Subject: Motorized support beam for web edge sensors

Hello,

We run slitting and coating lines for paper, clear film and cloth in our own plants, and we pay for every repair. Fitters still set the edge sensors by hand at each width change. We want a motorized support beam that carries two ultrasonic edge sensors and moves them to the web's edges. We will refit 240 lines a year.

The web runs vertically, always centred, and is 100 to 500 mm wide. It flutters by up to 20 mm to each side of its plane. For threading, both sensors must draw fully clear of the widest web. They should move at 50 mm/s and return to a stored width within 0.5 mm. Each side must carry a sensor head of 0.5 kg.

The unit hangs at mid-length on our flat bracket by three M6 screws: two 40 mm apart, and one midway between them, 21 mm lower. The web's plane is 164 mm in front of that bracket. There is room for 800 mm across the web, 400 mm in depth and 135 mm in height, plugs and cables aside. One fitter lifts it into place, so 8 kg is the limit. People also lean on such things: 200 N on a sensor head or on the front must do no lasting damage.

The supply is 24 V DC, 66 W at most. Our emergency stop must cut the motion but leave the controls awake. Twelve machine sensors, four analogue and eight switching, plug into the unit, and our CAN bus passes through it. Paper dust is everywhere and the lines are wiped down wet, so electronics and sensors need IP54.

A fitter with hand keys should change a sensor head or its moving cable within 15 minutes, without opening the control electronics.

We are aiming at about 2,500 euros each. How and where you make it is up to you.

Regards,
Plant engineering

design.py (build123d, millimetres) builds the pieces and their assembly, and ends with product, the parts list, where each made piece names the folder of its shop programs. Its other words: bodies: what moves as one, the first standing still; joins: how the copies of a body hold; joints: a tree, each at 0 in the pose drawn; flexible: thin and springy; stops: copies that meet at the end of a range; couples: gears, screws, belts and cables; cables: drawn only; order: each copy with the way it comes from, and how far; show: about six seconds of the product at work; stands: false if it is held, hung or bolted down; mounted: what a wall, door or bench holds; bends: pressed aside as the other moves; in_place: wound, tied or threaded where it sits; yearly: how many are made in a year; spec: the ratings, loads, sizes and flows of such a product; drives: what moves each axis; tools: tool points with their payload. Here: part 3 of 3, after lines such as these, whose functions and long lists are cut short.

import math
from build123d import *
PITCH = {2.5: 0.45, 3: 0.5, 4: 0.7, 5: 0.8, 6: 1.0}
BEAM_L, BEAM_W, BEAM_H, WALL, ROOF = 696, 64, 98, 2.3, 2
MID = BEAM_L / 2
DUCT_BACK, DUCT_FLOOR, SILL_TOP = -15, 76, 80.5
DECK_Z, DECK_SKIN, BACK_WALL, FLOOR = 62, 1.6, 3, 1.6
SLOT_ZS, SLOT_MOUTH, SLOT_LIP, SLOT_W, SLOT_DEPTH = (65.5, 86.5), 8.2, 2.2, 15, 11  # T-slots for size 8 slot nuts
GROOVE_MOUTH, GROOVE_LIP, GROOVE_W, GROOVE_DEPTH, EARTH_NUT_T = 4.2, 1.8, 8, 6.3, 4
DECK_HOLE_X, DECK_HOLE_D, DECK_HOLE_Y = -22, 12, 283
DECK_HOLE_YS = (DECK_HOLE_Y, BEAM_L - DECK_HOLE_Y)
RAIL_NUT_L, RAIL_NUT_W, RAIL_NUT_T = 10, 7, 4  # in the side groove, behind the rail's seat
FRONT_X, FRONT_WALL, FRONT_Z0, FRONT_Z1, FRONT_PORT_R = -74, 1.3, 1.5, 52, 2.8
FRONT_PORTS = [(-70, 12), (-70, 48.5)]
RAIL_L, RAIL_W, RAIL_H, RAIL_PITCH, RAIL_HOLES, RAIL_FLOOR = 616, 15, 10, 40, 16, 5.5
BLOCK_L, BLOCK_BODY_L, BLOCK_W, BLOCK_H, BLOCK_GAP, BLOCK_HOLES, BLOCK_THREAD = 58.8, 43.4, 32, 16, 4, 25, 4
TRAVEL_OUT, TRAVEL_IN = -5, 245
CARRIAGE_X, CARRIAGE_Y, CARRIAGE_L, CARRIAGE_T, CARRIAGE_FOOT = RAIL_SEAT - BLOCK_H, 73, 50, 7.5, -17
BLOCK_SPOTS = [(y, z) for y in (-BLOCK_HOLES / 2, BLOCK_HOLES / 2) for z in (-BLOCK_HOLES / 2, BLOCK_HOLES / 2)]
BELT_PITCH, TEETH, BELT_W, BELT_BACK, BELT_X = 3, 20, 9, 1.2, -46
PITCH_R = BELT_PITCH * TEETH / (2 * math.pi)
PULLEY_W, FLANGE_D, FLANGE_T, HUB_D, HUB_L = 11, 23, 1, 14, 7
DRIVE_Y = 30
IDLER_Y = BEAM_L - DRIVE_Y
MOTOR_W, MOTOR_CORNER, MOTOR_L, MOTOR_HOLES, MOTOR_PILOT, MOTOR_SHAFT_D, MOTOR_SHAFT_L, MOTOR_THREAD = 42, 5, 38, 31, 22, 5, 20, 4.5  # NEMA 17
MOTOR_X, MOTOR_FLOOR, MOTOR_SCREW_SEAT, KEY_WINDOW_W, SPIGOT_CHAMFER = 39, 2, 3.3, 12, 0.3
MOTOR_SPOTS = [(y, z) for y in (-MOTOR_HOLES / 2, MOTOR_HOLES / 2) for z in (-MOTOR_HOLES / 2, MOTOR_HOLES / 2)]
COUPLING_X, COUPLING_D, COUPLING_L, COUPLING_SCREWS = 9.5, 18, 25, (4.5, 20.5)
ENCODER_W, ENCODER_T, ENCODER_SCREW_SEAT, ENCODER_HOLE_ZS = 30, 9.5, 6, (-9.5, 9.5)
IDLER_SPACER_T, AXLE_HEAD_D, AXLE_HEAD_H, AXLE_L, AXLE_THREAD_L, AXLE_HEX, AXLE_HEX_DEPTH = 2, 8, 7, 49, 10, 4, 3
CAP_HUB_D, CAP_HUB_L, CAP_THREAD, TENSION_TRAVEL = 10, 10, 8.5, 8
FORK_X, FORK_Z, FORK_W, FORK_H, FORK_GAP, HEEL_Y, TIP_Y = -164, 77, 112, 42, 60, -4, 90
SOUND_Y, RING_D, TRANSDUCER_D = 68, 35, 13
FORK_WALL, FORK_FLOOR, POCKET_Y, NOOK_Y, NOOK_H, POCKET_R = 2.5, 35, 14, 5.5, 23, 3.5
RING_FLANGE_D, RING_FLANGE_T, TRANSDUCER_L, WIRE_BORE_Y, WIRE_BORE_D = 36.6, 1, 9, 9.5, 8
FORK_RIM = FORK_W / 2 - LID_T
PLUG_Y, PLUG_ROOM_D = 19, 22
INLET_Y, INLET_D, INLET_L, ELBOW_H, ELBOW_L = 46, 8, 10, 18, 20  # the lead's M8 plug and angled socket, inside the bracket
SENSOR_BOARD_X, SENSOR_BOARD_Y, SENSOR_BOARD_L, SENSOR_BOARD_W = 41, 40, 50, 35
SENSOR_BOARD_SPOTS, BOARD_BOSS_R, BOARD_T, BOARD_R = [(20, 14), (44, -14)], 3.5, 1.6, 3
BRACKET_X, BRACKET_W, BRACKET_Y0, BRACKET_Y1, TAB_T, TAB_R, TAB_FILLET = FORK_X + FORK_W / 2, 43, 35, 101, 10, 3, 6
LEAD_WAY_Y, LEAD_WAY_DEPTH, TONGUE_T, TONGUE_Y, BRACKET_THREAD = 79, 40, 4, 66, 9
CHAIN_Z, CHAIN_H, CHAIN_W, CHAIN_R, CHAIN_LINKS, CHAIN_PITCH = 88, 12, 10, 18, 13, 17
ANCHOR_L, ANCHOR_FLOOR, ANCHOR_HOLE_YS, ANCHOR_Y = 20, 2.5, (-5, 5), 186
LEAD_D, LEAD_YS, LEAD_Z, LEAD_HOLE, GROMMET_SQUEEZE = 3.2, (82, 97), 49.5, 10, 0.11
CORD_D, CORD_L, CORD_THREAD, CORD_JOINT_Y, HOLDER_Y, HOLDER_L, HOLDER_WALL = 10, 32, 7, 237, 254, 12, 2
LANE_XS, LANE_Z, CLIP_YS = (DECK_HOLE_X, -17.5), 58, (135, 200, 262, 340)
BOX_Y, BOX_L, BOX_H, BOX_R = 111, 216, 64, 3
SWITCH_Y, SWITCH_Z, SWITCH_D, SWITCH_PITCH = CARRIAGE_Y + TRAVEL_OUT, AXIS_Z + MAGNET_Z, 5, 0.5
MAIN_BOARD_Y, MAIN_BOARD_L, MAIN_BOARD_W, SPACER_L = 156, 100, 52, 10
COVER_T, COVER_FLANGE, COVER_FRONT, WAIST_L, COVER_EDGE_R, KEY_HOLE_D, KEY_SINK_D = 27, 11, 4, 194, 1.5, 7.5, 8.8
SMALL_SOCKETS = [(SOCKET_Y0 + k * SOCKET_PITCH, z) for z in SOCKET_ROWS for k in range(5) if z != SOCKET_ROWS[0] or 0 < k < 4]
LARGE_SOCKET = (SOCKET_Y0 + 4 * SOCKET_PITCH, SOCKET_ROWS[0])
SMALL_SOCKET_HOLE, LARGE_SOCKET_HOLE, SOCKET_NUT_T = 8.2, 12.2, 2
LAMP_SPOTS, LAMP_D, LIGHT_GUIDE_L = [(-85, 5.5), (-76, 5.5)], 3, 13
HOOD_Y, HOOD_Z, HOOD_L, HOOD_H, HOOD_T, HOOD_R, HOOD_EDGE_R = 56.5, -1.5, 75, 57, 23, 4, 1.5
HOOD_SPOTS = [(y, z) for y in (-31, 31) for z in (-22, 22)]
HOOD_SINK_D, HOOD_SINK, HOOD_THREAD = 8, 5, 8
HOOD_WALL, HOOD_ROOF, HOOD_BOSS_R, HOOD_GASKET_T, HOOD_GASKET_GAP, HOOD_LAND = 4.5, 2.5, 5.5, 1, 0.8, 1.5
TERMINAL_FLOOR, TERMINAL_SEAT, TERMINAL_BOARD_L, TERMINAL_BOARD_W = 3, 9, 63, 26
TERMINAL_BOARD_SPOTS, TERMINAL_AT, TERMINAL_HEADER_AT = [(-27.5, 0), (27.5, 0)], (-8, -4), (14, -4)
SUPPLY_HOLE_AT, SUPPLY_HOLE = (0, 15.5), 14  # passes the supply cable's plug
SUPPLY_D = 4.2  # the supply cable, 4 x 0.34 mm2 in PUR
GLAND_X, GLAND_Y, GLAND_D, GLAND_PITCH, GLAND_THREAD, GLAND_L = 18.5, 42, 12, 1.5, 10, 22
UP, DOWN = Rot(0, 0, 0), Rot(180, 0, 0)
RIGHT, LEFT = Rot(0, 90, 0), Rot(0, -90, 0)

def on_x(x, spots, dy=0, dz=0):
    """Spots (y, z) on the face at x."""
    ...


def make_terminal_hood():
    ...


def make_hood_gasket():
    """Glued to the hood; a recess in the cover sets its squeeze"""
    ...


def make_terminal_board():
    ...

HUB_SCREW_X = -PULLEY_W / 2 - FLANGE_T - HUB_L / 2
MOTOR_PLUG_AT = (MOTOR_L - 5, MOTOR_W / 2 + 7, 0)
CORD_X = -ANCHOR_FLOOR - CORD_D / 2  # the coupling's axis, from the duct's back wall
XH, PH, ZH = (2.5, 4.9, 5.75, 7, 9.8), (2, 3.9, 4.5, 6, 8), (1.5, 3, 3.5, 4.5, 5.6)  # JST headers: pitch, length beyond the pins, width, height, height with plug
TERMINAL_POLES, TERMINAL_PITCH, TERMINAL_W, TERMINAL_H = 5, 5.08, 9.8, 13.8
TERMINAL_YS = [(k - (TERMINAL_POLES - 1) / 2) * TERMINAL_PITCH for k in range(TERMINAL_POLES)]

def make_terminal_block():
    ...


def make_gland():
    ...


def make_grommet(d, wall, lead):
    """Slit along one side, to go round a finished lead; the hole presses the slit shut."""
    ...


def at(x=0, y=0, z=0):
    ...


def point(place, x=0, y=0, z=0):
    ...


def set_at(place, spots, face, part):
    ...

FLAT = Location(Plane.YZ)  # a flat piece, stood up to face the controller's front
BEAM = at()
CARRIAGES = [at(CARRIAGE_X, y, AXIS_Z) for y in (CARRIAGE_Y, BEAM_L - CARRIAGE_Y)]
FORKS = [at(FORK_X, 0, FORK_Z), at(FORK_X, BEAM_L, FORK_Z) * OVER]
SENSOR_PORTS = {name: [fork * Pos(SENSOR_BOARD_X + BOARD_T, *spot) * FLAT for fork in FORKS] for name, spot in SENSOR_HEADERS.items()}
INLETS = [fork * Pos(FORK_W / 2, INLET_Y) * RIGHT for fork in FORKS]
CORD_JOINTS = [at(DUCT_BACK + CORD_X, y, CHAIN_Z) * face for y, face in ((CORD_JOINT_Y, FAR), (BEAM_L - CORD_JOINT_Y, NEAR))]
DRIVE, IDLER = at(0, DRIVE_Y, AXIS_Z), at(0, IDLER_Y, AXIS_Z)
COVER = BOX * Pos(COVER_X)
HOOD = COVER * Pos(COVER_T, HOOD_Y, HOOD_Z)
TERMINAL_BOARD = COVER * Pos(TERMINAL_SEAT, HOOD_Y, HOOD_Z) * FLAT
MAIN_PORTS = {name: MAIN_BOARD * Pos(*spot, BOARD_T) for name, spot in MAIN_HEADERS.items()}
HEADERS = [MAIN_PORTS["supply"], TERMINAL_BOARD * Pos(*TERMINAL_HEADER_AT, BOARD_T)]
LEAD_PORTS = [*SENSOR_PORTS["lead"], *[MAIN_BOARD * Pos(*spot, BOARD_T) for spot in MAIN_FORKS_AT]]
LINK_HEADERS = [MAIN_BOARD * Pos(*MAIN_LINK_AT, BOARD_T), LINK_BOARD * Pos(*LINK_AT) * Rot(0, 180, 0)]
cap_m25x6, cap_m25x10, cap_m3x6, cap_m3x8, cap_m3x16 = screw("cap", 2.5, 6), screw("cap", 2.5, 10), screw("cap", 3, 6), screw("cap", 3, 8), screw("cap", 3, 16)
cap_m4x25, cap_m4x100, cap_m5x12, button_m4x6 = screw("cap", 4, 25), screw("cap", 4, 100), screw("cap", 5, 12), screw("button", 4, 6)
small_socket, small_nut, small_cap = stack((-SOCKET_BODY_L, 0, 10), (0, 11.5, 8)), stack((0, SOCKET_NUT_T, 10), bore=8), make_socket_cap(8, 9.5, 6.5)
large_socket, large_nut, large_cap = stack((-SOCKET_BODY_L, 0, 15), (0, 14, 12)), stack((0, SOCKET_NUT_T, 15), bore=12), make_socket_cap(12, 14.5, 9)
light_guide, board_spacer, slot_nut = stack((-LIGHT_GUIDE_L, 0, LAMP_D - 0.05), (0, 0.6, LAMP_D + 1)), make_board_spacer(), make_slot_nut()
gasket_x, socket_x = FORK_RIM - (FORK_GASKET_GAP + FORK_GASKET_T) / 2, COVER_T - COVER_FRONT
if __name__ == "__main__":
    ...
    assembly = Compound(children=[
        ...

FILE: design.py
        *set_at(COVER, on_x(socket_x, SMALL_SOCKETS), RIGHT, small_socket),  # M8 socket
        *set_at(COVER, on_x(COVER_T, SMALL_SOCKETS), RIGHT, small_nut),  # M8 socket nut
        *set_at(COVER, on_x(COVER_T + SOCKET_NUT_T, SMALL_SOCKETS), RIGHT, small_cap),  # M8 cap
        COVER * Pos(socket_x, *LARGE_SOCKET) * RIGHT * large_socket,  # M12 socket-1
        COVER * Pos(COVER_T, *LARGE_SOCKET) * RIGHT * large_nut,  # M12 socket nut-1
        COVER * Pos(COVER_T + SOCKET_NUT_T, *LARGE_SOCKET) * RIGHT * large_cap,  # M12 cap-1
        *set_at(COVER, on_x(COVER_T, LAMP_SPOTS), RIGHT, light_guide),  # Light guide
        *set_at(COVER, on_x(TERMINAL_FLOOR, [SUPPLY_HOLE_AT], HOOD_Y, HOOD_Z), RIGHT, make_grommet(SUPPLY_HOLE, TERMINAL_FLOOR, SUPPLY_D)),  # Grommet
        TERMINAL_BOARD * make_terminal_board(),  # Terminal board-1
        *set_at(TERMINAL_BOARD, [(*spot, BOARD_T) for spot in TERMINAL_BOARD_SPOTS], UP, cap_m3x6),  # Board screw
        TERMINAL_BOARD * Pos(*TERMINAL_AT, BOARD_T) * make_terminal_block(),  # Terminal block-1
        COVER * Pos(GLAND_X, GLAND_Y, -BOX_H / 2) * DOWN * make_gland(),  # Gland-1
        HOOD * Pos(-HOOD_GASKET_T) * FLAT * make_hood_gasket(),  # Hood gasket-1
        HOOD * make_terminal_hood(),  # Terminal hood-1
        *set_at(HOOD, on_x(HOOD_T - HOOD_SINK, HOOD_SPOTS), RIGHT, cap_m4x25),  # Hood screw
    ])

# ================================================================ product
PX, MX, PY, MY, PZ, MZ = [1, 0, 0], [-1, 0, 0], [0, 1, 0], [0, -1, 0], [0, 0, 1], [0, 0, -1]
CHAMPAGNE, BLACK = "#cdb9a9 paint", "#1c1c1c plastic"


def copies(name, first, last=None):
    return [f"{name}-{k}" for k in range(first, (last or first) + 1)]


def of_side(side, counts):
    """The copies that belong to the near (0) or the far (1) carriage."""
    return [copy for name, count in counts.items() for copy in copies(name, side * count + 1, (side + 1) * count)]


def made(folder, material, finish, *threads):
    return {"folder": folder, "material": material, "finish": finish, **({"threads": list(threads)} if threads else {})}


def bought(name, finish, material, grams, *threads):
    return {"bought": name, "finish": finish, "material": material, "grams": grams, **({"threads": list(threads)} if threads else {})}


def thread(male, d, start, end, pitch=None):
    return {"male": male, "d": d, "pitch": pitch or PITCH[d], "from": list(start), "to": list(end)}


def put(names, way, travel):
    return {"put": [names] if isinstance(names, str) else names, "from": way, "travel": travel}


def first(name):
    return {"put": [name]}


def via(body, place, spot, heading):
    """A cable's point and heading, both in the sizes of that place."""
    return [body, point(place, *spot), [round(v, 3) for v in (Location((0, 0, 0), place.orientation) * Pos(*heading)).position]]


def cable(d, finish, *through):
    return {"d": d, "finish": finish, "through": list(through)}


def from_plug(place, series=XH, body="frame"):
    return via(body, place, (0, 0, series[4]), PZ)


def to_plug(place, series=XH, body="frame"):
    return via(body, place, (0, 0, series[4]), MZ)


def fixed(x, y, z, heading):
    return via("frame", BEAM, (x, y, z), heading)


CARRIAGE_BODIES = ("near carriage", "far carriage")
FIXED_RUN, MOVING_RUN = DUCT_BACK - CHAIN_W / 2, BRACKET_X + BRACKET_W + TONGUE_T + CHAIN_W / 2
BOW_Y = (ANCHOR_Y + TONGUE_Y - ANCHOR_L + math.pi * CHAIN_R - CHAIN_LINKS * CHAIN_PITCH) / 2  # the middle of a chain's bow, from its length


def fixed_lead(side):
    """From the main board through the wall, along the deck's underside in its clips, and up to the socket in the duct."""
    y, lane, hole_y, way = LEAD_YS[side], LANE_XS[side], DECK_HOLE_YS[side], 1 - 2 * side
    arch, bend = ((50, 110, 52), (-15.5, y + 6, 53)) if side == 0 else ((37, 109, 52), (-13, y + 6, 52.5))
    return cable(LEAD_D, "grey rubber", from_plug(LEAD_PORTS[2 + side], ZH), fixed(*arch, MY), fixed(22, y, LEAD_Z, MX), fixed(-BACK_WALL - 1, y, LEAD_Z, MX),
                 fixed(*bend, (-0.7, 0.65, 0.3)), fixed(lane, y + 26, LANE_Z, PY), fixed(lane, hole_y - 25, LANE_Z, PY), fixed(DECK_HOLE_X, hole_y - 10, LANE_Z, PY),
                 fixed(DECK_HOLE_X, hole_y, LANE_Z + 10, PZ), fixed(DECK_HOLE_X, hole_y, DUCT_FLOOR + 1, PZ),
                 fixed(DUCT_BACK + CORD_X, hole_y - way * 11, CHAIN_Z, (0, -way, 0)), via("frame", CORD_JOINTS[side], (0, 0, CORD_L), MZ))


def carriage_cables(side):
    """Energy chain, the cordset from its plug through the chain to the fork, and the wires inside the fork."""
    body, fork, way = CARRIAGE_BODIES[side], FORKS[side], 1 - 2 * side
    end, inward, outward = at(0, side * BEAM_L), (0, way, 0), (0, -way, 0)
    fixed_mouth, mouth = way * (ANCHOR_Y - ANCHOR_L / 2), way * (TONGUE_Y - ANCHOR_L / 2)
    bow = [via("frame", end, (FIXED_RUN - CHAIN_R * (1 - math.cos(t)), way * (BOW_Y - CHAIN_R * math.sin(t)), CHAIN_Z), (-math.sin(t), -way * math.cos(t), 0))
           for t in map(math.radians, range(0, 181, 45))]
    chain = cable(CHAIN_W, "black plastic", via("frame", end, (FIXED_RUN, fixed_mouth, CHAIN_Z), outward), *bow, via(body, end, (MOVING_RUN, mouth, CHAIN_Z), inward))
    cordset = cable(LEAD_D, "grey rubber", via("frame", CORD_JOINTS[side], (0, 0, CORD_THREAD - CORD_L), MZ), via("frame", end, (FIXED_RUN - 1, fixed_mouth, CHAIN_Z), outward), *bow,
                    via(body, end, (MOVING_RUN + 1, mouth, CHAIN_Z), inward), via(body, end, (MOVING_RUN + 1, way * 81, CHAIN_Z), inward),
                    # a loop in the bracket lets the fork be drawn off by 30, and its socket be unscrewed
                    via(body, end, (-68, way * 93.5, CHAIN_Z), MX), via(body, end, (-85, way * 93.5, 81), (-0.8, -0.25 * way, -0.55)), via(body, end, (-91.5, way * 81, 75.5), outward),
                    via(body, INLETS[side], (0, ELBOW_L, ELBOW_H), MY))

    def wires(finish, port, *points):
        return cable(1.2, finish, *[via(body, fork, spot, heading) for spot, heading in points], to_plug(SENSOR_PORTS[port][side], ZH, body))

    back, plug_back, low, high = FORK_GAP / 2 + TRANSDUCER_L, FORK_W / 2 - 5, SENSOR_BOARD_X + 6, FORK_RIM - 1.2
    receiver = wires("white rubber", "receiver", ((back, SOUND_Y, 0), PX), ((low, SOUND_Y, 0), PX), ((high, 64.5, 5), (0, -0.6, 0.8)))
    sender = wires("red rubber", "sender", ((-back, SOUND_Y, 0), MX), ((-back - 7, SOUND_Y - 8, 0), MY), ((-back - 7, WIRE_BORE_Y + 8, 0), MY), ((1 - back, WIRE_BORE_Y, 0), PX),
                   ((SENSOR_BOARD_X, WIRE_BORE_Y, 0), PX), ((low, 14, 6), (0.3, 0.7, 0.65)), ((high, 25, 11.5), PY))
    # both flange plugs' wires cross to the board's other end, long enough to hold the lid aside and plug them in
    service = wires("black rubber", "service", ((plug_back, PLUG_Y, 0), MX), ((low, PLUG_Y + 4, 1), (0, 0.95, 0.3)), ((low, INLET_Y, 7), PY), ((high, 59, -7), MZ))
    supply = wires("grey rubber", "lead", ((plug_back, INLET_Y, 0), MX), ((low, INLET_Y + 2, -3.5), (0, 0.4, -0.9)), ((low, INLET_Y - 4, -11), MY), ((high, 26, -11), MY))
    return [chain, cordset, receiver, sender, service, supply]


def fork_steps(side):
    s, bracket, lid_screws = side + 1, ("Near bracket-1", "Far bracket-1")[side], of_side(side, {"Lid screw": 8})
    inner, outer = 2 * side + 1, 2 * side + 2
    return [{"group": f"fork {s}", "steps": [
        first(f"Fork housing-{s}"), put(f"Damping ring-{inner}", PX, 30), put(f"Transducer-{inner}", PX, 30), put(f"Damping ring-{outer}", MX, 30), put(f"Transducer-{outer}", MX, 30),
        {"group": f"sensor board {s}", "steps": [first(f"Sensor board-{s}"), put(of_side(side, {"Sensor header": 1, "Service header": 1, "Transducer header": 2}), PX, 10)]},
        put(f"@sensor board {s}", PX, 25), put(of_side(side, {"Sensor board screw": 2}), PX, 25), put(f"Dowel-{s}", PX, 15), put(f"Fork gasket-{inner}", PX, 15),
        # the flange plugs go into the loose lid; then their wires are plugged in, and the lid is shut
        {"group": f"inner lid {s}", "steps": [first(f"Inner lid-{s}"), put([f"Fork plug-{s}", f"Fork inlet-{s}"], PX, 15)]},
        put(of_side(side, {"Sensor plug": 1, "Service plug": 1, "Transducer plug": 2}), PX, 20), put(f"@inner lid {s}", PX, 15), put(lid_screws[:4], PX, 15),
        put(f"Fork gasket-{outer}", MX, 15), put(f"Outer lid-{s}", MX, 15), put(lid_screws[4:], MX, 15), put(f"Fork socket-{s}", PX, 15)]},
        {"group": f"head {s}", "steps": [
            first(bracket), put(f"Chain anchor-{s}", PX, 15), put(of_side(side, {"Anchor screw": 2}), PX, 20), put(f"@fork {s}", MX, 30), put(of_side(side, {"Fork screw": 2}), PX, 60)]},
        put(f"@head {s}", MX, 70), put(of_side(side, {"Bracket screw": 2}), MZ, 70), put(f"Chain plug-{s}", (MY, PY)[side], 10)]


def carriage_steps(side):
    s = side + 1
    extras = [put("Buffer-1", MY, 12), put("Middle buffer-1", PY, 12), put("Magnet-1", PX, 8)] if side == 0 else [put("Buffer-2", PY, 12)]
    return [{"group": f"carriage {s}", "steps": [first(f"Carriage-{s}"), *extras]}, put(f"@carriage {s}", MX, 60), put(of_side(side, {"Carriage screw": 4}), MX, 50)]


ON_CARRIAGE = {"Runner block": 1, "Carriage": 1, "Carriage screw": 4, "Buffer": 1, "Belt clamp": 1, "Clamp screw": 2, "Clamp plate": 1, "Clamp plate screw": 2,
               "Bracket screw": 2, "Chain anchor": 1, "Anchor screw": 2, "Fork housing": 1, "Outer lid": 1, "Inner lid": 1, "Fork gasket": 2, "Lid screw": 8,
               "Fork screw": 2, "Dowel": 1, "Damping ring": 2, "Transducer": 2, "Fork plug": 1, "Fork inlet": 1, "Fork socket": 1, "Sensor board": 1, "Sensor board screw": 2,
               "Sensor header": 1, "Sensor plug": 1, "Service header": 1, "Service plug": 1, "Transducer header": 2, "Transducer plug": 2}
SOCKETS = len(SMALL_SOCKETS)
DRIVE_LEADS = ("Motor", "Encoder", "Switch")  # each has a plug of its own size, so none fits another's header or the supply's
MAIN_BOARD_HEADERS = ["Header-1", *[f"{name} header-1" for name in DRIVE_LEADS], *copies("Sensor header", 3, 4), "Link header-1"]
MOTOR = "NEMA 17 stepper motor 42 x 38, two-phase, 1.8 deg, 1.5 A, 0.42 N m holding, on 24 V, with rear shaft"
ENCODER = "magnetic shaft encoder kit for NEMA 17, with magnet hub for a shaft of 5, 1024 steps, 5 V 20 mA"
RUNNING_TORQUE, HOLDING_TORQUE = 290, 420  # N mm
HAND = 200  # N, leaning on the unit

product = {
    "name": "Motorized support beam with two ultrasonic edge sensors",
    "yearly": 240,
    "pieces": {
        "Beam": made("beam", "aluminium 6063-T6", "aluminium"),
        "Front cover": made("front_cover", "aluminium 6063-T6", "aluminium"),
        "Slot lip": made("slot_lip", "rubber EPDM", "black rubber"),
        "Near end plate": made("near_end_plate", "aluminium 6061-T6", "aluminium"),
        "Far end plate": made("far_end_plate", "aluminium 6061-T6", "aluminium"),
        "Window": made("window", "acrylic", "#34383d plastic"),

        "Carriage": made("carriage", "aluminium 6061-T6", "aluminium"),
        "Belt clamp": made("belt_clamp", "aluminium 6061-T6", "aluminium"),
        "Clamp plate": made("clamp_plate", "aluminium 6061-T6", "aluminium"),
        "Drive shaft": made("drive_shaft", "stainless steel 303", "stainless steel"),
        "Bearing housing": made("bearing_housing", "aluminium 6061-T6", "aluminium"),
        "Motor flange": made("motor_flange", "aluminium 6061-T6", "aluminium"),
        "Tensioner": made("tensioner", "aluminium 6061-T6", "aluminium"),
        "Idler cap": made("idler_cap", "aluminium 6061-T6", "aluminium", thread(False, 6, (-CAP_HUB_L, 0, 0), (CAP_THREAD - CAP_HUB_L, 0, 0))),
        "Idler axle": made("idler_axle", "stainless steel 303", "stainless steel", thread(True, 6, (AXLE_L - AXLE_THREAD_L, 0, 0), (AXLE_L, 0, 0))),
        "Idler spacer": made("idler_spacer", "stainless steel 303", "stainless steel"),
        "Near bracket": made("near_bracket", "aluminium 6061-T6", "aluminium"),
        "Far bracket": made("far_bracket", "aluminium 6061-T6", "aluminium"),
        "Fork housing": made("fork_housing", "aluminium 6061-T6", CHAMPAGNE),
        "Outer lid": made("outer_lid", "aluminium 6061-T6", CHAMPAGNE),
        "Inner lid": made("inner_lid", "aluminium 6061-T6", CHAMPAGNE),
        "Fork gasket": made("fork_gasket", "rubber NBR", "grey rubber"),
        "Damping ring": made("damping_ring", "rubber EPDM", "black rubber"),
        "Sensor board": made("sensor_board", "FR4", "green plastic"),
        "Base plate": made("base_plate", "aluminium 6061-T6", "aluminium"),
        "Sealing frame": made("sealing_frame", "rubber NBR", "#3e4348 rubber"),
        "Controller body": made("controller_body", "aluminium 6063-T6", "aluminium"),
        "Type plate": made("type_plate", "aluminium 5052-H32", "aluminium"),
        "Controller cover": made("controller_cover", "aluminium 6061-T6", CHAMPAGNE),
        "Panel": made("panel", "aluminium 5052-H32", "#4c5156 paint"),
        "Terminal hood": made("terminal_hood", "aluminium 6061-T6", CHAMPAGNE),
        "Hood gasket": made("hood_gasket", "rubber NBR", "black rubber"),
        "Main board": made("main_board", "FR4", "green plastic"),
        "Connector board": made("connector_board", "FR4", "green plastic"),
        "Terminal board": made("terminal_board", "FR4", "green plastic"),
        "Motor": bought(MOTOR, "blackened steel", "steel", 225, *[thread(False, 3, (0, y, z), (MOTOR_THREAD, y, z)) for y, z in MOTOR_SPOTS],
                        *[thread(False, 2.5, (MOTOR_L, 0, z), (MOTOR_L - 5, 0, z)) for z in ENCODER_HOLE_ZS]),
        "Motor rotor": bought(MOTOR, "steel", "steel", 60),
        "Encoder": bought(ENCODER, BLACK, "PBT", 12),
        "Encoder magnet": bought(ENCODER, "aluminium", "aluminium", 1),
        "Coupling": bought("beam coupling 18 x 25, bores 6 and 5", "aluminium", "aluminium", 14, *[thread(False, 3, (x, 0, COUPLING_D / 2), (x, 0, 3)) for x in COUPLING_SCREWS]),
        "Drive pulley": bought("timing pulley HTD 3M, 20 teeth, bore 6", "aluminium", "aluminium", 10, thread(False, 3, (HUB_SCREW_X, 0, HUB_D / 2), (HUB_SCREW_X, 0, 3))),
        "Idler pulley": bought("timing idler pulley HTD 3M, 20 teeth, seats 13", "aluminium", "aluminium", 5),
        "Belt": bought(f"endless toothed belt HTD 3M x 9, steel-corded polyurethane, joined to {2 * (IDLER_Y - DRIVE_Y) + BELT_PITCH * TEETH}", "black rubber", "TPU", 30),
        "Bearing inner ring": {"bought": "BEARING 686"},
        "Bearing outer ring": {"bought": "BEARING 686"},
        "Rail": bought(f"linear guide rail MGN15 x {RAIL_L}, stainless, hardened and ground", "stainless steel", "stainless steel", 653),
        "Runner block": bought("linear guide ball runner block MGN15H, stainless, with end seals", "stainless steel", "stainless steel", 92,
                               *[thread(False, 3, (-BLOCK_H, y, z), (BLOCK_THREAD - BLOCK_H, y, z)) for y, z in BLOCK_SPOTS]),
        "Buffer": bought("rubber buffer 8 x 4 with M3 stud", "black rubber", "rubber", 1, thread(True, 3, (0, 0, 0), (0, 0, -6))),
        "Middle buffer": bought("rubber buffer 8 x 10 with M3 stud", "black rubber", "rubber", 1.4, thread(True, 3, (0, 0, 0), (0, 0, -6))),
        "Circlip": {**bought("retaining ring for a bore of 13 x 1, with inverted lugs", "blackened steel", "spring steel", 0.4), "flexible": True},
        "Wave washer": bought("wave spring washer for a bearing of 13, 12.8 x 10.4 x 0.15, free height 1.6, 10 N at 1", "blackened steel", "spring steel", 0.06),
        "Magnet": {"bought": "MAGNET 5x3"},
        "Reference switch": bought("Hall switch M5 x 0.5 x 40, 5 V 8 mA", "chrome", "brass", 6, thread(True, SWITCH_D, (0, 0, 0), (0, 0, 40), SWITCH_PITCH)),
        "Switch nut": {"bought": "ISO4035 M5x0.5"},
        "Chain anchor": bought(f"end bracket of a snap-open energy chain 12 x 10, radius {CHAIN_R}, {CHAIN_LINKS} links of {CHAIN_PITCH}", BLACK, "PA6", 2),
        "Transducer": bought("ultrasonic transducer 200 kHz, 13 x 9, with wires", "white plastic", "epoxy", 3),
        "Fork plug": bought("flange plug M12 x 1, 4 poles, sealed when unmated, with wires", "chrome", "brass", 12, thread(True, 12, (0, 0, 0), (0, 0, -5), 1)),
        "Fork inlet": bought("flange plug M8 x 1, 4 poles, sealed, with wires", "chrome", "brass", 5, thread(True, INLET_D, (0, 0, 0), (0, 0, -5), 1), thread(True, INLET_D, (0, 0, 3), (0, 0, INLET_L), 1)),
        "Fork socket": bought("angled socket M8 x 1 of a cordset for energy chains, 4 poles, 2 A", BLACK, "PBT", 6, thread(False, INLET_D, (0, 0, INLET_L + 0.5 - CORD_THREAD), (0, 0, INLET_L), 1)),
        "Chain plug": bought("straight plug M8 x 1 of a cordset for energy chains, 4 poles, 2 A", BLACK, "PBT", 6, thread(True, INLET_D, (0, 0, 0), (0, 0, CORD_THREAD), 1)),
        "Duct socket": bought("straight socket M8 x 1 with moulded-on lead, 4 poles, 2 A", BLACK, "PBT", 6, thread(False, INLET_D, (0, 0, 0), (0, 0, CORD_THREAD), 1)),
        "Socket holder": bought("snap-in holder for an M8 connector", BLACK, "PA6", 1),
        "Cable clip": bought("self-adhesive clip for two cables of 3.2", BLACK, "PA6", 0.5),
        "Grommet": bought("slit sealing grommet for a hole of 14, a wall of 3 and a cable of 4.2", "black rubber", "rubber", 1.1),
        "Long grommet": bought("slit sealing grommet for a hole of 10, a wall of 9 and a cable of 3.2", "black rubber", "rubber", 1.1),
        "Deck grommet": bought("slit sealing grommet for a hole of 12, a wall of 14 and a cable of 3.2", "black rubber", "rubber", 1.1),
        "Blanking plug": bought("snap-in blanking plug for a hole of 12", BLACK, "PE", 0.5),
        "Slot nut": bought("slot nut size 8, M6, with spring ball", "zinc steel", "steel", 14, thread(False, 6, (-0.5, 0, 0), (-SLOT_LIP - 6, 0, 0))),
        "Rail nut": bought("slot nut 10 x 7 x 4, M3, tempered steel", "zinc steel", "steel", 2, thread(False, 3, (0, 0, 0), (RAIL_NUT_T, 0, 0))),
        "Earth nut": bought("slot nut 20 x 7.6, M4", "zinc steel", "steel", 4, thread(False, 4, (-GROOVE_LIP, 0, 0), (-GROOVE_LIP - EARTH_NUT_T, 0, 0))),
        "Board spacer": bought("hexagon spacer M3 x 10, male and female", "brass", "brass", 2, thread(True, 3, (0, 0, 0), (0, 0, -5)), thread(False, 3, (0, 0, SPACER_L), (0, 0, SPACER_L - 7))),
        "Header": bought("JST XH header, 4 poles, 3 A", "white plastic", "PA6", 0.4),
        "Plug": bought("JST XH plug, 4 poles, 3 A", "white plastic", "PA6", 0.4),
        **{f"Motor {half}": bought(f"JST XH {half}, 6 poles, 3 A", "white plastic", "PA6", 0.6) for half in ("header", "plug")},
        **{f"{name} {half}": bought(f"JST PH {half}, {poles} poles, 2 A", "white plastic", "PA6", 0.2)
           for name, poles in (("Encoder", 4), ("Switch", 3)) for half in ("header", "plug")},
        "Link header": bought("JST XH header, 8 poles, 3 A", "white plastic", "PA6", 0.8),
        "Link plug": bought("JST XH plug, 8 poles, 3 A", "white plastic", "PA6", 0.8),
        **{f"{name} {half}": bought(f"JST ZH {half}, {poles} poles, 1 A", "white plastic", "PA6", 0.1)
           for name, poles in (("Sensor", 4), ("Service", 3), ("Transducer", 2)) for half in ("header", "plug")},
        "Terminal block": bought("screw terminal block, 5 poles at 5.08, 15 A", "green plastic", "PA6", 7),
        "M8 socket": bought("board-mount connector M8 x 1, 4 poles, sealed", "chrome", "brass", 4, thread(True, 8, (0, 0, COVER_FRONT), (0, 0, 11.5), 1)),
        "M8 socket nut": bought("knurled connector nut M8 x 1", "chrome", "brass", 0.45, thread(False, 8, (0, 0, 0), (0, 0, SOCKET_NUT_T), 1)),
        "M8 cap": bought("protective cap M8 x 1", BLACK, "PA6", 0.3, thread(False, 8, (0, 0, 0), (0, 0, 5.5), 1)),
        "M12 socket": bought("board-mount connector M12 x 1, 4 poles, sealed", "chrome", "brass", 10, thread(True, 12, (0, 0, COVER_FRONT), (0, 0, 14), 1)),
        "M12 socket nut": bought("knurled connector nut M12 x 1", "chrome", "brass", 1.0, thread(False, 12, (0, 0, 0), (0, 0, SOCKET_NUT_T), 1)),
        "M12 cap": bought("protective cap M12 x 1", BLACK, "PA6", 0.8, thread(False, 12, (0, 0, 0), (0, 0, 8), 1)),
        "Light guide": bought("panel light guide 3 x 13", "clear", "PC", 0.1),
        "Gland": {"bought": "GLAND M12", "finish": BLACK},
        "Dowel": {"bought": "ISO2338 3x16"},
        "Earth washer": bought("serrated lock washer DIN 6798 A 4.3", "stainless steel", "steel", 0.2),
        "Sealing washer": bought("soft aluminium sealing washer 3.2 x 5.5 x 0.5", "aluminium", "aluminium", 0.02),
        "Housing seal": {"bought": "ORING 15x1.5"},
        "Rail screw": {"bought": "ISO4762 M3x16", "finish": "zinc steel"},  # class 12.9, zinc flake coated
        "Cover screw": {"bought": "ISO4762 M4x100", "finish": "blackened steel"},
        "Front cover screw": {"bought": "ISO10642 M3x12", "finish": "blackened steel"},
        **{name: {"bought": size, "finish": "stainless steel"} for name, size in {
            "End plate screw": "ISO10642 M4x12", "Beam earth screw": "ISO7380 M4x6", "Cover earth screw": "ISO4762 M4x10", "Earth lock nut": "ISO4032 M4",
            "Carriage screw": "ISO4762 M3x8", "Clamp screw": "ISO4762 M3x20", "Clamp plate screw": "ISO4762 M3x8", "Pulley set screw": "ISO4026 M3x4", "Coupling set screw": "ISO4026 M3x6",
            "Motor screw": "ISO4762 M3x40", "Encoder screw": "ISO4762 M2.5x10", "Jack screw": "ISO10642 M4x20", "Front cover pin": "ISO4026 M3x12", "Bracket screw": "ISO4762 M5x12",
            "Anchor screw": "ISO10642 M3x6", "Holder screw": "ISO10642 M3x6", "Lid screw": "ISO10642 M3x10", "Fork screw": "ISO10642 M4x20", "Sensor board screw": "ISO4762 M2.5x6",
            "Base screw": "ISO4762 M4x8", "Board screw": "ISO4762 M3x6", "Hood screw": "ISO4762 M4x25"}.items()},
    },
    "bodies": {
        "frame": ["Beam-1"],
        "near carriage": [*of_side(0, ON_CARRIAGE), "Near bracket-1", "Middle buffer-1", "Magnet-1"],
        "far carriage": [*of_side(1, ON_CARRIAGE), "Far bracket-1"],
        "drive shaft": ["Drive shaft-1", "Drive pulley-1", "Pulley set screw-1", "Coupling-1", *copies("Coupling set screw", 1, 2), "Motor rotor-1", "Encoder magnet-1",
                        *copies("Bearing inner ring", 1, 2)],
        "idler": ["Idler pulley-1", *copies("Bearing outer ring", 3, 4)],
    },
    # Threads through the base plate, the forks' flange plugs, rail screws, set screws and the jack screw take medium threadlocker, which also seals; it is not listed
    # A plug's "press" is the friction lock of its header
    "joins": [
        ["Window-1", "Near end plate-1", "glue"], ["Slot lip-1", "Beam-1", "glue"], ["Magnet-1", "Carriage-1", "glue"], ["Encoder magnet-1", "Motor rotor-1", "glue"],
        ["Type plate-1", "Controller body-1", "glue"], ["Hood gasket-1", "Terminal hood-1", "glue"], ["Circlip-1", "Bearing housing-1", "snap"],
        *[[name, "Beam-1", "glue"] for name in copies("Cable clip", 1, len(CLIP_YS))],
        *[[name, "Beam-1", "snap"] for name in copies("Blanking plug", 1, 2)], *[[name, "Beam-1", "press"] for name in copies("Deck grommet", 1, 2)],
        *[[f"Bearing inner ring-{k}", "Drive shaft-1", "press"] for k in (1, 2)],
        *[[f"Bearing outer ring-{k}", "Idler pulley-1", "press"] for k in (3, 4)],
        *[join for k in range(1, 5) for join in ([f"Damping ring-{k}", f"Fork housing-{(k + 1) // 2}", "glue"], [f"Transducer-{k}", f"Damping ring-{k}", "glue"],
                                                 [f"Transducer header-{k}", f"Sensor board-{(k + 1) // 2}", "solder"], [f"Transducer plug-{k}", f"Transducer header-{k}", "press"],
                                                 [f"Sensor plug-{k}", f"Sensor header-{k}", "press"])],
        *[join for k in (1, 2) for join in ([f"Dowel-{k}", f"Fork housing-{k}", "press"], [f"Duct socket-{k}", f"Socket holder-{k}", "snap"],
                                            [f"Long grommet-{k}", "Base plate-1", "press"], [f"Long grommet-{k}", "Beam-1", "press"],
                                            [f"Sensor header-{k}", f"Sensor board-{k}", "solder"],
                                            [f"Service header-{k}", f"Sensor board-{k}", "solder"], [f"Service plug-{k}", f"Service header-{k}", "press"],
                                            [f"Link plug-{k}", f"Link header-{k}", "press"], [f"Light guide-{k}", "Controller cover-1", "glue"])],
        *[[name, "Main board-1", "solder"] for name in MAIN_BOARD_HEADERS],
        *[[f"Plug-{k}", f"Header-{k}", "press"] for k in range(1, len(HEADERS) + 1)],
        *[[f"{name} plug-1", f"{name} header-1", "press"] for name in DRIVE_LEADS],
        *[[name, "Connector board-1", "solder"] for name in [*copies("M8 socket", 1, SOCKETS), "M12 socket-1", "Link header-2"]],
        ["Grommet-1", "Controller cover-1", "press"],
        ["Header-2", "Terminal board-1", "solder"], ["Terminal block-1", "Terminal board-1", "solder"],
    ],
    "joints": [
        {"name": "near", "type": "slide", "on": "frame", "moves": "near carriage", "at": point(CARRIAGES[0]), "axis": PY, "range": [TRAVEL_OUT, TRAVEL_IN]},
        {"name": "far", "type": "slide", "on": "frame", "moves": "far carriage", "at": point(CARRIAGES[1]), "axis": MY, "range": [TRAVEL_OUT, TRAVEL_IN]},
        {"name": "shaft", "type": "hinge", "on": "frame", "moves": "drive shaft", "at": point(DRIVE, BELT_X), "axis": MX},
        {"name": "idler", "type": "hinge", "on": "frame", "moves": "idler", "at": point(IDLER, BELT_X), "axis": MX},
    ],
    "couples": [
        {"follows": "shaft", "drive": "near", "ratio": 360 / (BELT_PITCH * TEETH), "between": ["Drive pulley-1", "Belt clamp-1"], "belt": "Belt-1"},
        {"follows": "far", "drive": "shaft", "ratio": BELT_PITCH * TEETH / 360, "between": ["Belt clamp-2", "Drive pulley-1"], "belt": "Belt-1"},
        {"follows": "idler", "drive": "shaft", "between": ["Idler pulley-1", "Drive pulley-1"], "belt": "Belt-1"},
    ],
    "stops": [
        {"joint": "near", "at": TRAVEL_OUT, "between": ["Buffer-1", "Bearing housing-1"]},
        {"joint": "near", "at": TRAVEL_IN, "between": ["Middle buffer-1", "Carriage-2"]},
        {"joint": "far", "at": TRAVEL_OUT, "between": ["Buffer-2", "Tensioner-1"]},
        {"joint": "far", "at": TRAVEL_IN, "between": ["Carriage-2", "Middle buffer-1"]},
    ],
    "bends": [["Slot lip-1", name] for name in copies("Carriage", 1, 2)],
    "drives": [{"joint": "near", "by": ["Motor-1", "Motor rotor-1"], "rated": round(RUNNING_TORQUE / PITCH_R), "peak": round(HOLDING_TORQUE / PITCH_R), "speed": 50}],
    "tools": [{"on": name, "at": point(fork, 0, SOUND_Y), "payload_kg": 0.5} for name, fork in zip(("Near bracket-1", "Far bracket-1"), FORKS)],
    # Supply rails
    #   24 V logic, 0.74 A: gland, terminal 1, plug-in fuse 2 A, supply cable, main board; on to both forks and, by the link cable, to the twelve input sockets.
    #     Each fork and each input socket may take 50 mA, behind a resettable fuse of its own
    #   24 V motor, 1.8 A: gland, terminal 3, plug-in fuse 2.5 A, supply cable, current limiter on the main board, both bridges. The line's emergency stop opens this rail and cuts the drive
    #   5 V, 0.5 A: converter on the main board; processor, CAN transceiver, encoder, reference switch. Connector board and forks have regulators of their own
    #   earth: terminal 5, terminal board screw, cover; earth screws on cover and beam
    # Consumers
    #   motor, 1.5 A a phase: two DRV8251 bridges (4.1 A peak), motor cable on a six-pole JST XH (3 A)
    #   encoder and reference switch: processor inputs, each by its own cable, on a four-pole and a three-pole JST PH
    #   forks: 24 V, edge signal and teach line, by fixed lead, M8 coupling, cordset in the energy chain and M8 inlet; in each fork one wire pair to each transducer
    #   fork's M12 service plug: return, programming line and signal monitor, each behind a resistor and a clamp; it carries no supply
    #   sockets: CAN in and out (without supply; the line's last socket takes a terminating plug; a TVS array guards the transceiver), four analogue and eight switching inputs, read by the input processor
    #   enable contact: terminal 4, supply cable, processor input. There is no brake and no fan
    # The five wires in the gland are the cores of the user's supply cable, whose sheath the gland grips
    "cables": [
        fixed_lead(0), fixed_lead(1), *carriage_cables(0), *carriage_cables(1),
        cable(2.5, "black rubber", from_plug(MAIN_PORTS["switch"], PH), fixed(62, 112, 55, MY), fixed(CARRIAGE_X + 41.5, SWITCH_Y, SWITCH_Z, MX)),
        cable(4, "black rubber", from_plug(MAIN_PORTS["motor"]), fixed(60, 100, 22, (0.5, -1, 0.4)), via("frame", DRIVE * Pos(MOTOR_X), MOTOR_PLUG_AT, MY)),
        cable(2.5, "black rubber", from_plug(MAIN_PORTS["encoder"], PH), fixed(72, 105, 16, (0.4, -1, 0.3)), via("frame", DRIVE, (MOTOR_X + MOTOR_L + ENCODER_T / 2, ENCODER_W / 2, 0), MY)),
        cable(SUPPLY_D, "red rubber", from_plug(HEADERS[0]), fixed(42, 172, 10, MY), fixed(57, 156, 10, PX), fixed(72, 172, 12, PY),  # a loop lets the cover be lifted off
              fixed(66, 198, 30, PZ), fixed(62, 182, 47, MY), via("frame", TERMINAL_BOARD, (*SUPPLY_HOLE_AT, -20), PZ), via("frame", TERMINAL_BOARD, (*SUPPLY_HOLE_AT, -4), PZ),
              via("frame", TERMINAL_BOARD, (-2, 18, 12), PZ), via("frame", TERMINAL_BOARD, (6, 7, 25.5), (0.6, -0.8, 0)), to_plug(HEADERS[1])),
        cable(4, "grey rubber", from_plug(LINK_HEADERS[0]), fixed(62, 125, 34, (0.2, -1, -0.2)), to_plug(LINK_HEADERS[1])),
        *[cable(1.6, colour, via("frame", COVER, (GLAND_X + dx, GLAND_Y + dy, -BOX_H / 2 - GLAND_L + 1), PZ), via("frame", COVER, (GLAND_X + dx, GLAND_Y + dy, 8 - BOX_H / 2), PZ),
                via("frame", TERMINAL_BOARD * Pos(*TERMINAL_AT, BOARD_T), (y, -TERMINAL_W / 2, 5), PY))
          for y, colour, dx, dy in zip(TERMINAL_YS, ("red rubber", "blue rubber", "brown rubber", "white rubber", "green rubber"), (0, -1.7, 1.7, -1, 1), (-1.8, -0.5, -0.5, 1.5, 1.5))],
    ],
    "order": [
        first("Beam-1"), put("Slot lip-1", MZ, 2.5), put(copies("Cable clip", 1, len(CLIP_YS)), MZ, 5),
        put("Slot nut-1", MY, 360), put(["Slot nut-2", "Slot nut-3"], PY, 380), put([*copies("Rail nut", 1, RAIL_HOLES), "Earth nut-1"], PY, 660), put("Earth washer-1", PX, 10), put("Beam earth screw-1", PX, 12),
        put("Rail-1", MX, 60), put(copies("Rail screw", 1, RAIL_HOLES), MX, 60), put("Runner block-1", MY, 110), put("Runner block-2", PY, 110),
        # each bearing is pressed on by its inner ring; the outer rings slide into their seats
        {"group": "spindle", "steps": [first("Drive shaft-1"), put(["Bearing inner ring-2", "Bearing outer ring-2"], PX, 30)]},
        {"group": "housing", "steps": [first("Bearing housing-1"), put("Housing seal-1", MX, 45), put("@spindle", PX, 70),
                                       put(["Bearing inner ring-1", "Bearing outer ring-1"], MX, 35), put("Circlip-1", MX, 30), put("Wave washer-1", PX, 20)]},
        {"group": "main board", "steps": [first("Main board-1"), put(MAIN_BOARD_HEADERS, PX, 10)]},
        {"group": "controller", "steps": [
            first("Base plate-1"), put("@housing", PX, 70), put("Motor flange-1", PX, 25), put("Coupling-1", PX, 35), put("Coupling set screw-1", MY, 25),
            put(["Motor-1", "Motor rotor-1"], PX, 25), put(copies("Sealing washer", 1, 4), MX, 8), put(copies("Motor screw", 1, 4), MX, 50), put("Coupling set screw-2", MY, 25),
            put(["Encoder-1", "Encoder magnet-1"], PX, 10), put(copies("Encoder screw", 1, 2), PX, 15),
            put("Reference switch-1", PX, 40), put("Switch nut-1", PX, 15), put(copies("Board spacer", 1, 4), PX, 10), put("@main board", PX, 15),
            put(copies("Board screw", 1, 4), PX, 15), put(["Plug-1", *[f"{name} plug-1" for name in DRIVE_LEADS], "Link plug-1"], PX, 15)]},
        put("@controller", PX, 65), put(copies("Base screw", 1, 4), MX, 75),
        # each fixed lead goes small plug first from the duct through deck and wall; its slit grommets follow
        put([*copies("Chain anchor", 3, 4), *copies("Socket holder", 1, 2)], MX, 55), put([*copies("Anchor screw", 5, 8), *copies("Holder screw", 1, 2)], MX, 55),
        put(copies("Duct socket", 1, 2), MX, 55), put(copies("Sensor plug", 3, 4), PX, 15), put(copies("Deck grommet", 1, 2), PZ, 15), put(copies("Long grommet", 1, 2), PX, 12),
        *carriage_steps(0), *carriage_steps(1),
        put("Idler cap-1", PX, 20), put("Tensioner-1", MX, 60),
        {"group": "idler", "steps": [first("Idler pulley-1"), put(["Bearing inner ring-3", "Bearing outer ring-3"], PX, 10), put("Idler spacer-1", MX, 12),
                                     put(["Bearing inner ring-4", "Bearing outer ring-4"], MX, 10)]},
        # on the bench the belt is laid round both pulleys, and a clamp is shut on each run, equally far from the middle
        {"group": "belt", "steps": [first("Drive pulley-1"), put("@idler", MX, 20), {"put": ["Belt-1"], "in_place": "wound"},
                                    put("Belt clamp-1", MZ, 3), put("Clamp plate-1", PZ, 10), put(copies("Clamp plate screw", 1, 2), PZ, 15),
                                    put("Belt clamp-2", PZ, 3), put("Clamp plate-2", MZ, 10), put(copies("Clamp plate screw", 3, 4), MZ, 15)]},
        put("@belt", MX, 45), put("Pulley set screw-1", MY, 35), put("Idler axle-1", MX, 65),
        put(copies("Clamp screw", 1, 4), MX, 40), put(copies("Blanking plug", 1, 2), MZ, 10),
        {"group": "near end", "steps": [first("Near end plate-1"), put("Window-1", MY, 8)]}, put("@near end", MY, 15), put(copies("End plate screw", 1, 4), MY, 20),
        put("Far end plate-1", PY, 15), put([*copies("End plate screw", 5, 8), "Jack screw-1"], PY, 30),
        # the jack screw draws the belt to 30 N a run, the idler axle is tightened, and the carriages are centred in the clamps' slots; only then is the chamber closed
        put("Front cover-1", MX, 45), put(copies("Front cover screw", 1, 2), MY, 20), put(copies("Front cover pin", 1, 2), PY, 20),
        *fork_steps(0), *fork_steps(1),
        {"group": "connector board", "steps": [first("Connector board-1"), put([*copies("M8 socket", 1, SOCKETS), "M12 socket-1"], PX, 10), put("Link header-2", MX, 10), put("Link plug-2", MX, 12)]},
        {"group": "terminal board", "steps": [first("Terminal board-1"), put(["Terminal block-1", "Header-2"], PX, 10)]},
        {"group": "cover", "steps": [
            first("Controller cover-1"), put("@connector board", MX, 45), put("Panel-1", PX, 15), put([*copies("M8 socket nut", 1, SOCKETS), "M12 socket nut-1"], PX, 15),
            put([*copies("M8 cap", 1, SOCKETS), "M12 cap-1"], PX, 12), put(copies("Light guide", 1, 2), PX, 15), put("Earth washer-2", MY, 15), put("Earth lock nut-1", MY, 15), put("Cover earth screw-1", MY, 20),
            put("Grommet-1", PX, 30), put("@terminal board", PX, 25), put(copies("Board screw", 5, 6), PX, 25), put("Plug-2", PX, 20), put("Gland-1", MZ, 15)]},
        {"group": "body", "steps": [first("Controller body-1"), put("Type plate-1", MY, 5)]},
        put("Sealing frame-1", PX, 95), put("@body", PX, 90), put("Sealing frame-2", PX, 15), put("@cover", PX, 25), put(copies("Cover screw", 1, 4), PX, 120),
        {"group": "hood", "steps": [first("Terminal hood-1"), put("Hood gasket-1", MX, 10)]}, put("@hood", PX, 15), put(copies("Hood screw", 1, 4), PX, 35),
    ],
    "show": [{"move": {"near": TRAVEL_OUT}, "seconds": 0.4}, {"move": {"near": TRAVEL_IN - 15}, "seconds": 4.7}, {"move": {"near": TRAVEL_IN - 45}, "seconds": 0.8},
             {"move": {"near": TRAVEL_IN - 30}, "seconds": 0.5}],
    "stands": False,
    "mounted": ["Beam-1", *copies("Slot nut", 1, 3)],
    # IP54 is the aim for controller, forks and lead couplings. The cable duct is open, and the drive chamber is only shielded, so its guide is stainless
    "spec": {"grams": 6500, "volts": 24, "watts": 66, "ip": 54,
             "mates": [["Motor flange-1", "NEMA 17"]],
             "loads": [{"on": "Fork housing-2", "newtons": HAND, "way": MZ, "at": point(FORKS[1], -FORK_FLOOR, SOUND_Y, -FORK_H / 2)},
                       {"on": "Front cover-1", "newtons": HAND, "way": PX, "at": point(BEAM, FRONT_X, MID, FRONT_PORTS[1][1])}]},
}
